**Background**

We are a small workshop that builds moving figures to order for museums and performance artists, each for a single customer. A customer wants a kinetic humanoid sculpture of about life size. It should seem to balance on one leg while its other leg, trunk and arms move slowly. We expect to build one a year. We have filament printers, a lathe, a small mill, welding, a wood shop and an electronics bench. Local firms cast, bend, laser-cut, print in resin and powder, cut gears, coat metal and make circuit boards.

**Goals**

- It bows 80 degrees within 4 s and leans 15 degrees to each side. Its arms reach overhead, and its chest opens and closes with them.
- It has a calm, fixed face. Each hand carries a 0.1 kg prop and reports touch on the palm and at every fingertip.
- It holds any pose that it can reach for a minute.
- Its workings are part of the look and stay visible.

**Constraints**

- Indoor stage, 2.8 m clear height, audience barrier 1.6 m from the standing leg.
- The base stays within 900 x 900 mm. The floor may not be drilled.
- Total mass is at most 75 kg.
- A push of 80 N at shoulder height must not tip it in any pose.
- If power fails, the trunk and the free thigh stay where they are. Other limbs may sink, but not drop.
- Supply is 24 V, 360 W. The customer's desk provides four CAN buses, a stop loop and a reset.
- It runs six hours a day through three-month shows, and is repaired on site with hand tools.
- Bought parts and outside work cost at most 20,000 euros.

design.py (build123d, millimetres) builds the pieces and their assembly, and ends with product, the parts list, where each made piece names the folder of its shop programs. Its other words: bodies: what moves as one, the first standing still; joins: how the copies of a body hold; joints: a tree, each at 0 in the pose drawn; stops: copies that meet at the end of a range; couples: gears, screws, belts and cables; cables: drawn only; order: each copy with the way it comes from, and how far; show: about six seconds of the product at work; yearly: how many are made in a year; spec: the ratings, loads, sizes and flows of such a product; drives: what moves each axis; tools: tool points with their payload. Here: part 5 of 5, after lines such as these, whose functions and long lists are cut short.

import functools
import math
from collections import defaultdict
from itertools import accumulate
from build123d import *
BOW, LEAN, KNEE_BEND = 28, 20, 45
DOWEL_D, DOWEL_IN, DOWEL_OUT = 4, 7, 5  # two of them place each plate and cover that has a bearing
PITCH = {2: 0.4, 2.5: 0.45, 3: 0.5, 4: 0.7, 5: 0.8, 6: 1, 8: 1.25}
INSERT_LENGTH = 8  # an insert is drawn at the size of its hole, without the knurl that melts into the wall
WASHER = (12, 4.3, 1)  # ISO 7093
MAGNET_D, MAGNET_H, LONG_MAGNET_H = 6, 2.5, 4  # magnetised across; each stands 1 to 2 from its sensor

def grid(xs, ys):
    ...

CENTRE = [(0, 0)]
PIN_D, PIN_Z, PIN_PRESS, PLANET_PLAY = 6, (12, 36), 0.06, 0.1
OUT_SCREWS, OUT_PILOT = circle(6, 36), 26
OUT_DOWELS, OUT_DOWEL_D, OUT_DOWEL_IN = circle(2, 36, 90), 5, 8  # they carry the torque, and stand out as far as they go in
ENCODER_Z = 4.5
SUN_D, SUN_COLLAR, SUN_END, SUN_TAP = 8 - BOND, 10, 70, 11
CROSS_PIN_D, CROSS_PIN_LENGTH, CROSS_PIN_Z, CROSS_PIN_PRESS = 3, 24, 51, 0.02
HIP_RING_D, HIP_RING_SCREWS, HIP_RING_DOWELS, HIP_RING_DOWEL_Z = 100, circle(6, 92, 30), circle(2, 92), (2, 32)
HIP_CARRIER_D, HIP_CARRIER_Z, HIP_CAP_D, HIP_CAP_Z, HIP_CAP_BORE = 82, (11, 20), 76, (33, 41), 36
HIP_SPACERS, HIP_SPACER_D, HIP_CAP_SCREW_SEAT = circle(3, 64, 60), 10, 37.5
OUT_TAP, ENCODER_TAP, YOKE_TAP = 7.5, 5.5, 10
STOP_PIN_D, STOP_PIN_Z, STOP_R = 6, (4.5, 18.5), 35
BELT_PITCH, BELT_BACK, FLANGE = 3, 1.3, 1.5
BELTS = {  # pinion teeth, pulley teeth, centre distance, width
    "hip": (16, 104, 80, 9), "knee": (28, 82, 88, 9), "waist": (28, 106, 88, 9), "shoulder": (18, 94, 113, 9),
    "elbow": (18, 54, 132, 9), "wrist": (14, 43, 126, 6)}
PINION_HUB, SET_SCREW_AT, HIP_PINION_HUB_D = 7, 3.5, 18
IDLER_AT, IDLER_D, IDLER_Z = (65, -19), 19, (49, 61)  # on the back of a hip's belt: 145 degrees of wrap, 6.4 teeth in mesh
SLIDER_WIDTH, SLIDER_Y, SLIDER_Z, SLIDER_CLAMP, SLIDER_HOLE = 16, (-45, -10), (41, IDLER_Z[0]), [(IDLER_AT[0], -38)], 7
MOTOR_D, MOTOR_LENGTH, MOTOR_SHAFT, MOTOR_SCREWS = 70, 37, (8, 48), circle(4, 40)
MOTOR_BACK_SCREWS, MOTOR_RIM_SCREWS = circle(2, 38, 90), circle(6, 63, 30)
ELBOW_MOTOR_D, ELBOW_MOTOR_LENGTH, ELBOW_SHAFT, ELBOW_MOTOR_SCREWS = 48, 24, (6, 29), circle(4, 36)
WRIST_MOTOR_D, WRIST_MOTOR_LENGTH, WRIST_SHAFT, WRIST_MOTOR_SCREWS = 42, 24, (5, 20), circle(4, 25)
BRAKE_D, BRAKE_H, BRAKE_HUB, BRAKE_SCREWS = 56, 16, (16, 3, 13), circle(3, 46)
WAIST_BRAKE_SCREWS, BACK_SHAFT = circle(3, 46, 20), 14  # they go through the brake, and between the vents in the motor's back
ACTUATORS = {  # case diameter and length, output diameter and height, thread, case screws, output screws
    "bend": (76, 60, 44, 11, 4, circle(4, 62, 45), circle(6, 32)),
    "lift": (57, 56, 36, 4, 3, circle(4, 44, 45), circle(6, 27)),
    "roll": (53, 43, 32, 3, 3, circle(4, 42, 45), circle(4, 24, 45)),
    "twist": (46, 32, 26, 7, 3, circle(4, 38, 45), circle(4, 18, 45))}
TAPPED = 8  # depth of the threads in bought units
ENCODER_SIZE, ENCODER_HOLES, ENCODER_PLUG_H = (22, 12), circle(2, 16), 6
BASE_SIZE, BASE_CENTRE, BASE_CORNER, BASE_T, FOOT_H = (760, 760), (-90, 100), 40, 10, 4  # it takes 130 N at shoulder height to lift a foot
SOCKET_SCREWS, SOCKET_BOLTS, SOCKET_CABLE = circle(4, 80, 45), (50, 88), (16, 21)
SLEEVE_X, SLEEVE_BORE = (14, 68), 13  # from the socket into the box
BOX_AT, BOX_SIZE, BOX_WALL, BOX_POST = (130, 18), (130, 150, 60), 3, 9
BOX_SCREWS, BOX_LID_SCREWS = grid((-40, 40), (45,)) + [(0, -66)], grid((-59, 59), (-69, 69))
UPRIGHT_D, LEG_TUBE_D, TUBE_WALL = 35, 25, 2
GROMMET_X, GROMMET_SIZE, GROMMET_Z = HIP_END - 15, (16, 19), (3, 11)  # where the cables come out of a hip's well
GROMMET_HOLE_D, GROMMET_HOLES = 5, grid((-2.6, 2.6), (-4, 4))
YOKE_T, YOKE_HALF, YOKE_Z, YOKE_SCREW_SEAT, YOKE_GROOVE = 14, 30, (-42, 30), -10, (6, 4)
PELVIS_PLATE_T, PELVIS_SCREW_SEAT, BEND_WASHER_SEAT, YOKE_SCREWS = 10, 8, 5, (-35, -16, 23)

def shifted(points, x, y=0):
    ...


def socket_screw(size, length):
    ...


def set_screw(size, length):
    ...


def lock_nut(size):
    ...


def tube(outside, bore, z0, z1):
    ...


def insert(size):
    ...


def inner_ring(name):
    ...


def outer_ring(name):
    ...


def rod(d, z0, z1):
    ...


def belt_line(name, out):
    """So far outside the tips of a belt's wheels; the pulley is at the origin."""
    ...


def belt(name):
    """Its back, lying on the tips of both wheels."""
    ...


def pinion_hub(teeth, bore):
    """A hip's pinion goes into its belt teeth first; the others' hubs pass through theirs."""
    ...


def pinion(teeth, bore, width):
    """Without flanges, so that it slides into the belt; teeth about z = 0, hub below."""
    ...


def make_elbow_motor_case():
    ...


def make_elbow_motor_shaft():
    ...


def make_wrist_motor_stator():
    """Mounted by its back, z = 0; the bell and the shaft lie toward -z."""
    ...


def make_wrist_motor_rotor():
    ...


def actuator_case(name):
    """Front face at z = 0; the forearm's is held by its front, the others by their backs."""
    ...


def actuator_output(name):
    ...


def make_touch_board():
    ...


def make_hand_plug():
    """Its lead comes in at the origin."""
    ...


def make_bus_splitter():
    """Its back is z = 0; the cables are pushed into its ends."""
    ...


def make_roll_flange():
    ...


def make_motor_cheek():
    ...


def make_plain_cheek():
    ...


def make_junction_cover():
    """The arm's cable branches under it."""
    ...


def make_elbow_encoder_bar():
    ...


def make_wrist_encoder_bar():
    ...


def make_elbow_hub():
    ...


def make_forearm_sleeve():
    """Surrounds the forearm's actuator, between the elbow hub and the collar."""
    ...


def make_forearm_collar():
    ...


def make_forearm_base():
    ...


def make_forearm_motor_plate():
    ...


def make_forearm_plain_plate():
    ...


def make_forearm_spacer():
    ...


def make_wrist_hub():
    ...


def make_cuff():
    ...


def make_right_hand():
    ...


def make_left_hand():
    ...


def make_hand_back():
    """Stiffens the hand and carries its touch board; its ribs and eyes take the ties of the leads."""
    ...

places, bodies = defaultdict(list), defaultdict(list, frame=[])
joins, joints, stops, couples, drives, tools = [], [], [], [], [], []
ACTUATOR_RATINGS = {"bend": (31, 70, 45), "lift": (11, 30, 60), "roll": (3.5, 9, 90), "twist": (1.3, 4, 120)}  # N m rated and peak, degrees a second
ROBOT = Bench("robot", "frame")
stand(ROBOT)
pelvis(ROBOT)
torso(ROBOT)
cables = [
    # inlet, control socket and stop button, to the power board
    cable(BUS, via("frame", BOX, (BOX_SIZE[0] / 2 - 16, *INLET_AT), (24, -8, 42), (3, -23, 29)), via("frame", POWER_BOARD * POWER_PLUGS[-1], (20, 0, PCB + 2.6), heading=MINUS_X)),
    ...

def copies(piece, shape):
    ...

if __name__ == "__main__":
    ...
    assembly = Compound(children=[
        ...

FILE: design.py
        *copies("Plain cheek", make_plain_cheek()),  # Plain cheek
        *copies("Left elbow hub", make_elbow_hub()),  # Left elbow hub
        *copies("Junction cover", make_junction_cover()),  # Junction cover
        *copies("Bus splitter", make_bus_splitter()),  # Bus splitter
        *copies("Forearm collar", make_forearm_collar()),  # Forearm collar
        *copies("Twist actuator case", actuator_case("twist")),  # Twist actuator case
        *copies("Twist actuator output", actuator_output("twist")),  # Twist actuator output
        *copies("Left forearm sleeve", make_forearm_sleeve()),  # Left forearm sleeve
        *copies("Forearm base", make_forearm_base()),  # Forearm base
        *copies("Forearm plain plate", make_forearm_plain_plate()),  # Forearm plain plate
        *copies("Wrist hub", make_wrist_hub()),  # Wrist hub
        *copies("Forearm spacer", make_forearm_spacer()),  # Forearm spacer
        *copies("Left cuff", make_cuff()),  # Left cuff
        *copies("Left hand", make_left_hand()),  # Left hand
        *copies("Hand back", make_hand_back()),  # Hand back
        *copies("Touch board", make_touch_board()),  # Touch board
        *copies("Hand plug", make_hand_plug()),  # Hand plug
        *copies("Hand stud", socket_screw(2, 6)),  # Hand stud
        *copies("Wrist belt", belt("wrist")),  # Wrist belt
        *copies("Forearm motor plate", make_forearm_motor_plate()),  # Forearm motor plate
        *copies("Wrist motor stator", make_wrist_motor_stator()),  # Wrist motor stator
        *copies("Wrist motor rotor", make_wrist_motor_rotor()),  # Wrist motor rotor
        *copies("Pinion 14T bore 5", pinion(14, 5, 6)),  # Pinion 14T bore 5
        *copies("Wrist encoder bar", make_wrist_encoder_bar()),  # Wrist encoder bar
        *copies("Elbow belt", belt("elbow")),  # Elbow belt
        *copies("Motor cheek", make_motor_cheek()),  # Motor cheek
        *copies("Elbow motor case", make_elbow_motor_case()),  # Elbow motor case
        *copies("Elbow motor shaft", make_elbow_motor_shaft()),  # Elbow motor shaft
        *copies("Pinion 18T bore 6", pinion(18, 6, 9)),  # Pinion 18T bore 6
        *copies("Elbow encoder bar", make_elbow_encoder_bar()),  # Elbow encoder bar
        *copies("Right roll flange", make_roll_flange()),  # Right roll flange
        *copies("Right elbow hub", make_elbow_hub()),  # Right elbow hub
        *copies("Right forearm sleeve", make_forearm_sleeve()),  # Right forearm sleeve
        *copies("Right cuff", make_cuff()),  # Right cuff
        *copies("Right hand", make_right_hand()),  # Right hand
        *copies("Bearing 6802 inner", inner_ring("6802")),  # Bearing 6802 inner
        *copies("Bearing 6802 outer", outer_ring("6802")),  # Bearing 6802 outer
        *copies("Bearing 6805 inner", inner_ring("6805")),  # Bearing 6805 inner
        *copies("Bearing 6805 outer", outer_ring("6805")),  # Bearing 6805 outer
        *copies("Bearing 6809 inner", inner_ring("6809")),  # Bearing 6809 inner
        *copies("Bearing 6809 outer", outer_ring("6809")),  # Bearing 6809 outer
        *copies("Bearing 688 inner", inner_ring("688")),  # Bearing 688 inner
        *copies("Bearing 688 outer", outer_ring("688")),  # Bearing 688 outer
        *copies("Dowel 4x12", rod(DOWEL_D, 0, DOWEL_IN + DOWEL_OUT)),  # Dowel 4x12
        *copies("Dowel 5x16", rod(OUT_DOWEL_D, 0, 2 * OUT_DOWEL_IN)),  # Dowel 5x16
        *copies("Insert M4", insert(4)),  # Insert M4
        *copies("Insert M5", insert(5)),  # Insert M5
        *copies("Nut M3", lock_nut(3)),  # Nut M3
        *copies("Nut M4", lock_nut(4)),  # Nut M4
        *copies("Nut M5", lock_nut(5)),  # Nut M5
        *copies("Nut M6", lock_nut(6)),  # Nut M6
        *copies("Plastic screw 2.5x8", socket_screw(2.5, 8)),  # Plastic screw 2.5x8
        *copies("Plastic screw 2x6", socket_screw(2, 6)),  # Plastic screw 2x6
        *copies("Plastic screw 3x10", socket_screw(3, 10)),  # Plastic screw 3x10
        *copies("Plastic screw 3x12", socket_screw(3, 12)),  # Plastic screw 3x12
        *copies("Plastic screw 3x14", socket_screw(3, 14)),  # Plastic screw 3x14
        *copies("Plastic screw 3x16", socket_screw(3, 16)),  # Plastic screw 3x16
        *copies("Plastic screw 3x40", socket_screw(3, 40)),  # Plastic screw 3x40
        *copies("Plastic screw 3x50", socket_screw(3, 50)),  # Plastic screw 3x50
        *copies("Plastic screw 3x8", socket_screw(3, 8)),  # Plastic screw 3x8
        *copies("Screw M2x6", socket_screw(2, 6)),  # Screw M2x6
        *copies("Screw M3x12", socket_screw(3, 12)),  # Screw M3x12
        *copies("Screw M3x20", socket_screw(3, 20)),  # Screw M3x20
        *copies("Screw M3x45", socket_screw(3, 45)),  # Screw M3x45
        *copies("Screw M3x6", socket_screw(3, 6)),  # Screw M3x6
        *copies("Screw M3x8", socket_screw(3, 8)),  # Screw M3x8
        *copies("Screw M4x10", socket_screw(4, 10)),  # Screw M4x10
        *copies("Screw M4x12", socket_screw(4, 12)),  # Screw M4x12
        *copies("Screw M4x16", socket_screw(4, 16)),  # Screw M4x16
        *copies("Screw M4x20", socket_screw(4, 20)),  # Screw M4x20
        *copies("Screw M4x25", socket_screw(4, 25)),  # Screw M4x25
        *copies("Screw M4x40", socket_screw(4, 40)),  # Screw M4x40
        *copies("Screw M4x50", socket_screw(4, 50)),  # Screw M4x50
        *copies("Screw M5x16", socket_screw(5, 16)),  # Screw M5x16
        *copies("Screw M5x20", socket_screw(5, 20)),  # Screw M5x20
        *copies("Screw M5x45", socket_screw(5, 45)),  # Screw M5x45
        *copies("Screw M5x55", socket_screw(5, 55)),  # Screw M5x55
        *copies("Screw M5x60", socket_screw(5, 60)),  # Screw M5x60
        *copies("Screw M5x70", socket_screw(5, 70)),  # Screw M5x70
        *copies("Screw M6x20", socket_screw(6, 20)),  # Screw M6x20
        *copies("Screw M6x65", socket_screw(6, 65)),  # Screw M6x65
        *copies("Screw M8x20", socket_screw(8, 20)),  # Screw M8x20
        *copies("Set screw", set_screw(3, 4)),  # Set screw
        *copies("Wide washer", tube(*WASHER[:2], 0, WASHER[2])),  # Wide washer
    ])

NAVY, IVORY, BLACK, GREY, SKIN = "#39435f plastic", "#e4e0d4 plastic", "#1c1c22 plastic", "#a2a2a8 plastic", "#dccfae plastic"
PRINTS = {  # material and colour
    ("PETG", NAVY): ["Tube collar", "Hub cap", "Hip ear", "Knee flange", "Spine arm",
                     "Waist motor flange", "Tie plate", "Gear lid", "Shoulder inner plate", "Shoulder outer plate", "Drum foot", "Drum lid",
                     "Shell cap", "Left roll flange"],
    ("PETG", IVORY): ["Motor cheek", "Left forearm sleeve", "Forearm collar", "Forearm motor plate", "Forearm plain plate"],
    ("PETG", BLACK): ["Inlet lid", "Right roll flange", "Plain cheek", "Right forearm sleeve", "Forearm spacer", "Hand back"],
    ("PETG", GREY): ["Shoulder disc", "Board carrier"],
    ("PA12", NAVY): ["Hip socket", "Thigh socket", "Hip housing", "Retainer", "Knee housing", "Knee hub", "Hip lid", "Pelvis front", "Pelvis back",
                     "Deck", "Waist drum", "Encoder cap", "Elbow encoder bar", "Right cuff"],
    ("PA12", IVORY): ["Ring gear", "Carrier", "Carrier cap", "Hip pulley", "Knee pulley", "Waist pulley", "Shoulder pulley", "Knee drum", "Spine saddle", "Spine post",
                      "Left neck", "Right neck", "Arm bracket", "Lift shell", "Upper arm block", "Junction cover", "Left elbow hub", "Forearm base"],
    ("PA12", BLACK): ["Inlet box", "Shin socket", "Knee fork", "Mask bracket", "Right elbow hub", "Wrist hub", "Wrist encoder bar", "Left cuff"],
    ("PA12", "#e2ddcc plastic"): ["Left hand", "Right hand"],
    ("PA12", SKIN): ["Mask"]}


def made(name, material, finish):
    shape = name.partition(" ")[2] if name.endswith(("roll flange", "elbow hub", "forearm sleeve", "cuff")) else name  # one shape, in a colour for each side
    return {"folder": shape.lower().replace(" ", "_"), "material": material, "finish": finish}


def tapped(size, points, z0, z1):
    return [{"male": False, "d": size, "pitch": PITCH[size], "from": [x, y, z0], "to": [x, y, z1]} for x, y in points]


def fine(male, size, z0, z1):
    return [{"male": male, "d": size, "pitch": 1, "from": [0, 0, z0], "to": [0, 0, z1]}]


def thread_former(size, length):
    return {"bought": f"thread-forming socket screw for plastics {size:g} x {length:g}", "material": "steel", "finish": "blackened steel",
            "threads": [{"male": True, "d": size, "pitch": -round(0.45 * size, 2), "from": [0, 0, 0], "to": [0, 0, -length]}]}


def bought_unit(name, material, finish, grams, threads=()):
    return {"bought": name, "material": material, "finish": finish, "grams": grams, **({"threads": list(threads)} if threads else {})}


def belt_length(name):
    """Along its cords, in whole teeth."""
    return BELT_PITCH * round(belt_line(name, 0.38).wire().length / BELT_PITCH)


pieces = {name: made(name, *kind) for kind, names in PRINTS.items() for name in names}
pieces |= {name: made(name, "aluminium 6061-T6", "aluminium") for name in ("Upright tube", "Thigh tube", "Shin tube", "Base socket", "Socket cap", "Hip carrier", "Hip carrier cap", "Hip yoke", "Idler slider")}
pieces |= {name: made(name, "FR4", "#17181c plastic") for name in ("Driver board", "Encoder board", "Power board")}
pieces |= {name: made(name, "PETG sheet", "clear plastic") for name in ("Hip cover", "Knee cover")}  # milled, so that the belts show
pieces["Base plate"] = made("Base plate", "mild steel S235", "dark grey paint") | {"threads": tapped(8, SOCKET_SCREWS, 0, BASE_T) + tapped(4, shifted(BOX_SCREWS, *BOX_AT), 0, BASE_T)}
pieces["Planet"] = made("Planet", "acetal (POM)", "white plastic")
pieces["Hip planet"] = made("Hip planet", "case-hardening steel 16MnCr5", "steel")
pieces["Hip ring gear"] = made("Hip ring gear", "steel C45", "steel")
for name in ("Sun shaft", "Hip sun shaft"):
    pieces[name] = made(name, "steel C45", "steel") | {"threads": tapped(4, CENTRE, SUN_END, SUN_END - SUN_TAP)}
pieces["Hip carrier"]["threads"] = tapped(4, OUT_SCREWS, 0, OUT_TAP) + tapped(4, HIP_SPACERS, *HIP_CARRIER_Z[::-1]) + tapped(2, ENCODER_HOLES, ENCODER_Z, ENCODER_Z + ENCODER_TAP)
pieces["Hip yoke"]["threads"] = [{"male": False, "d": 5, "pitch": PITCH[5], "from": [side * YOKE_HALF, y, -YOKE_T / 2], "to": [side * (YOKE_HALF - YOKE_TAP), y, -YOKE_T / 2]}
                                 for side, y in grid((-1, 1), YOKE_SCREWS)]
pieces["Idler slider"]["threads"] = tapped(6, [IDLER_AT], *SLIDER_Z[::-1])
for name in places:
    kind, _, size = name.rpartition(" ")
    if kind == "Screw":
        pieces[name] = {"bought": f"ISO4762 {size}", "finish": "blackened steel"}
    elif kind == "Plastic screw":
        pieces[name] = thread_former(*map(float, size.split("x")))
    elif kind == "Nut":
        pieces[name] = {"bought": f"ISO10511 {size}"}
    elif kind == "Dowel":
        pieces[name] = {"bought": f"ISO2338 {size}"}
    elif kind == "Insert":
        pieces[name] = {"bought": f"INSERT {size}x{INSERT_LENGTH}"}
for name in ("Plastic screw 3x16", "Plastic screw 3x10", "Plastic screw 3x50", "Screw M3x45", "Screw M4x16"):
    pieces[name]["finish"] = "zinc steel"
for size in ("688", "6802", "6805"):
    pieces |= {f"Bearing {size} {ring}": {"bought": f"BEARING {size}"} for ring in ("outer", "inner")}
for ring, grams in (("outer", 24), ("inner", 16)):
    pieces[f"Bearing 6809 {ring}"] = bought_unit("ball bearing 6809-2Z 45 x 58 x 7", "bearing steel 100Cr6", "steel", grams)
for name, (teeth, _, _, width) in BELTS.items():
    bore = {"elbow": ELBOW_SHAFT, "wrist": WRIST_SHAFT}.get(name, MOTOR_SHAFT)[0]
    z, rim = -width / 2 - 0.75 - SET_SCREW_AT, pinion_hub(teeth, bore) / 2
    pieces[f"{name.capitalize()} belt"] = bought_unit(f"toothed belt {belt_length(name)}-3MGT-{width}", "rubber CR", "black rubber", round(belt_length(name) * width / 400))
    pieces[f"Pinion {teeth}T bore {bore}"] = {"bought": f"toothed pulley 3MGT, {teeth} teeth, bore {bore}", "material": "aluminium", "finish": "aluminium",
                                              "threads": [{"male": False, "d": 3, "pitch": PITCH[3], "from": [bore / 2, 0, z], "to": [rim, 0, z]}]}
for name, gearing, grams in (("bend", "strain wave size 17, 100:1, spring-applied holding brake", 900), ("lift", "planetary 36:1", 340), ("roll", "planetary 10:1", 250), ("twist", "planetary 10:1", 170)):
    d, length, _, height, size, case_screws, out_screws = ACTUATORS[name]
    title = f"geared servo actuator {d} x {length}, {gearing}, 24 V, {ACTUATOR_RATINGS[name][0]} N m, with encoder and CAN driver"
    depth = (0, -TAPPED) if name == "twist" else (-length, TAPPED - length)
    pieces[f"{name.capitalize()} actuator case"] = bought_unit(title, "aluminium", "black paint", round(0.88 * grams), tapped(size, case_screws, *depth))
    pieces[f"{name.capitalize()} actuator output"] = bought_unit(title, "aluminium", "aluminium", round(0.12 * grams), tapped(size, out_screws, height, height - TAPPED))
LARGE_MOTOR = "brushless outrunner motor 70 x 37 in a slotted case, 24 V 100 W, 0.8 N m, with thermistor"
WAIST_MOTOR = f"{LARGE_MOTOR}, shaft out at both ends, back tapped for a brake"
ELBOW_MOTOR = "brushless gear motor 48 x 24, planetary 5:1, 24 V 30 W, 1.3 N m, with encoder magnet and thermistor"
WRIST_MOTOR = "brushless outrunner motor 42 x 24, 24 V 15 W, 0.2 N m, with thermistor"
BRAKE = f"spring-applied holding brake {BRAKE_D} x {BRAKE_H}, 24 V, 1.3 N m, over-excited: 1.4 W to stay off, 16.5 W to lift"
WAIST_BRAKE = f"spring-applied holding brake {BRAKE_D} x {BRAKE_H} with through holes, 24 V, 0.8 N m, over-excited: 1.4 W to stay off, 16.5 W to lift"
IDLER = f"sealed track roller NATR6, 6 x {IDLER_D} x {IDLER_Z[1] - IDLER_Z[0]}"
pieces |= {
    "Motor case": bought_unit(LARGE_MOTOR, "aluminium", "#c9c8c4 paint", 240, tapped(4, MOTOR_SCREWS, 0, TAPPED) + tapped(3, MOTOR_BACK_SCREWS, MOTOR_LENGTH, MOTOR_LENGTH - 5)),
    "Motor rotor": bought_unit(LARGE_MOTOR, "steel", "blackened steel", 110),
    "Waist motor case": bought_unit(WAIST_MOTOR, "aluminium", "#c9c8c4 paint", 240, tapped(4, MOTOR_SCREWS, 0, TAPPED)
                                    + tapped(3, MOTOR_BACK_SCREWS + WAIST_BRAKE_SCREWS, MOTOR_LENGTH, MOTOR_LENGTH - 5)),
    "Waist motor rotor": bought_unit(WAIST_MOTOR, "steel", "blackened steel", 115),
    "Elbow motor case": bought_unit(ELBOW_MOTOR, "aluminium", "#2b3048 paint", 150, tapped(3, ELBOW_MOTOR_SCREWS, 0, TAPPED) + tapped(3, MOTOR_BACK_SCREWS, ELBOW_MOTOR_LENGTH, ELBOW_MOTOR_LENGTH - TAPPED)),
    "Elbow motor shaft": bought_unit(ELBOW_MOTOR, "steel", "steel", 10),
    "Wrist motor stator": bought_unit(WRIST_MOTOR, "aluminium", "black paint", 55, tapped(3, WRIST_MOTOR_SCREWS, 0, -6)),
    "Wrist motor rotor": bought_unit(WRIST_MOTOR, "steel", "black paint", 35),
    "Brake body": bought_unit(BRAKE, "steel", "zinc steel", 210, tapped(3, BRAKE_SCREWS, 0, TAPPED)),
    "Brake hub": bought_unit(BRAKE, "steel", "steel", 12),
    "Waist brake body": bought_unit(WAIST_BRAKE, "steel", "zinc steel", 210),
    "Waist brake hub": bought_unit(WAIST_BRAKE, "steel", "steel", 12),
    "Idler inner": bought_unit(IDLER, "bearing steel 100Cr6", "steel", 8),
    "Idler roller": bought_unit(IDLER, "bearing steel 100Cr6", "steel", 13),
    "Carrier spacer": bought_unit(f"steel spacer with ground ends, {HIP_SPACER_D} x 4.3 x {HIP_CAP_Z[0] - HIP_CARRIER_Z[1]}", "steel", "steel", 7),
    "Wide washer": bought_unit("wide washer ISO 7093, for M4", "steel", "zinc steel", 1),
    "Set screw": {"bought": "ISO4026 M3x4"},
    "Jack screw": {"bought": "ISO4026 M4x10"},
    "Stop pin": {"bought": f"ISO2338 {STOP_PIN_D}x{STOP_PIN_Z[1] - STOP_PIN_Z[0]:g}"},
    "Ring dowel": {"bought": f"ISO2338 {DOWEL_D}x{HIP_RING_DOWEL_Z[1] - HIP_RING_DOWEL_Z[0]}"},
    "Hip planet pin": {"bought": f"hardened dowel pin ISO 8734, {PIN_D} x {PIN_Z[1] - PIN_Z[0]}", "material": "bearing steel 100Cr6", "finish": "steel"},
    "Hand stud": thread_former(2, 6),
    "Planet pin": {"bought": f"ISO2338 {PIN_D}x{PIN_Z[1] - PIN_Z[0]}"},
    "Cross pin": {"bought": f"hardened dowel pin ISO 8734, {CROSS_PIN_D} x {CROSS_PIN_LENGTH}", "material": "bearing steel 100Cr6", "finish": "steel"},
    "Long magnet": {"bought": f"MAGNET {MAGNET_D}x{LONG_MAGNET_H}"},
    "Cable sleeve": bought_unit(f"rubber tube {SOCKET_CABLE[0]} x {SLEEVE_BORE}, cut to length", "rubber", "black rubber", 5),
    "Cable grommet": bought_unit(f"slit rubber grommet for four cables of {GROMMET_HOLE_D} mm, {GROMMET_SIZE[0]} x {GROMMET_SIZE[1]}", "rubber", "black rubber", 2),
    "Magnet": {"bought": f"MAGNET {MAGNET_D}x{MAGNET_H}"},
    "Rubber foot": {"bought": f"FOOT 30x{FOOT_H}"},
    "Shin foot": bought_unit(f"rubber ferrule for {LEG_TUBE_D} mm tube", "rubber", "black rubber", 30),
    "Power plug": bought_unit("keyed board socket with plug, XT30 2+2, 15 A", "PA6", "#e8a826 plastic", 2),
    "Motor plug": bought_unit("keyed, latching board socket with plug, 5 poles at 3 mm, 8 A", "PA6", "black plastic", 2),
    "Touch board": bought_unit("capacitive touch module, 14 inputs, I2C, 3.3 V", "FR4", "#17181c plastic", 2),
    "Hand plug": bought_unit("keyed wire plug, 2 poles", "PA6", "black plastic", 0.3),
    "Bus splitter": bought_unit("push-in terminal block, 4 poles, 5 ways, 24 V 10 A", "PA6", "grey plastic", 8),
    "Stop button": bought_unit("latching emergency stop button 22 mm, 1 NC, 24 V 3 A", "PA6", "red plastic", 45, fine(True, 22, 0, -8)),
    "Stop button nut": bought_unit("panel nut M22 x 1", "brass", "nickel", 6, fine(False, 22, 0, 4)),
    "Inlet nut": bought_unit("panel nut M20 x 1", "brass", "nickel", 5, fine(False, 20, 0, 4)),
    "Control socket": bought_unit("keyed panel socket 20 mm, 14 poles, 24 V 3 A", "zinc", "nickel", 25, fine(True, 20, 0, -10)),
    "Inlet": bought_unit("keyed panel socket 20 mm, 2 poles, 24 V 25 A", "zinc", "nickel", 25, fine(True, 20, 0, -10))}

SHOW = [
    ({"left hip": -22, "right hip": -10, "knee": -30, "side bend": -LEAN, "left elbow": -70, "left swing": -60, "right lift": 30}, 1.5),
    ({"left waist": 30, "right waist": 10, "left lift": 55, "right lift": 75, "right swing": 40, "left roll": 40, "right roll": -50, "right elbow": 30,
      "left twist": 70, "right twist": -90, "left wrist": 40, "right wrist": -45}, 1.5),
    ({"left hip": 25, "right hip": 5, "knee": 35, "side bend": -30, "left swing": -95, "right swing": 55, "left lift": 15, "right lift": 35,
      "left elbow": -95, "right elbow": -20, "left wrist": 10, "right wrist": -10}, 2),
    ({drive["joint"]: 0 for drive in drives}, 2)]

product = {
    "name": "Kinetic humanoid sculpture",
    "yearly": 1,
    "pieces": pieces,
    "bodies": dict(bodies),
    "joins": joins,
    "joints": joints,
    "stops": stops,
    "couples": couples,
    "drives": drives,
    "tools": tools,
    "cables": cables,
    "order": ROBOT.steps,
    "show": [{"move": move, "seconds": seconds} for move, seconds in SHOW],
    "spec": {"grams": 66800, "volts": 24, "watts": 360},
}
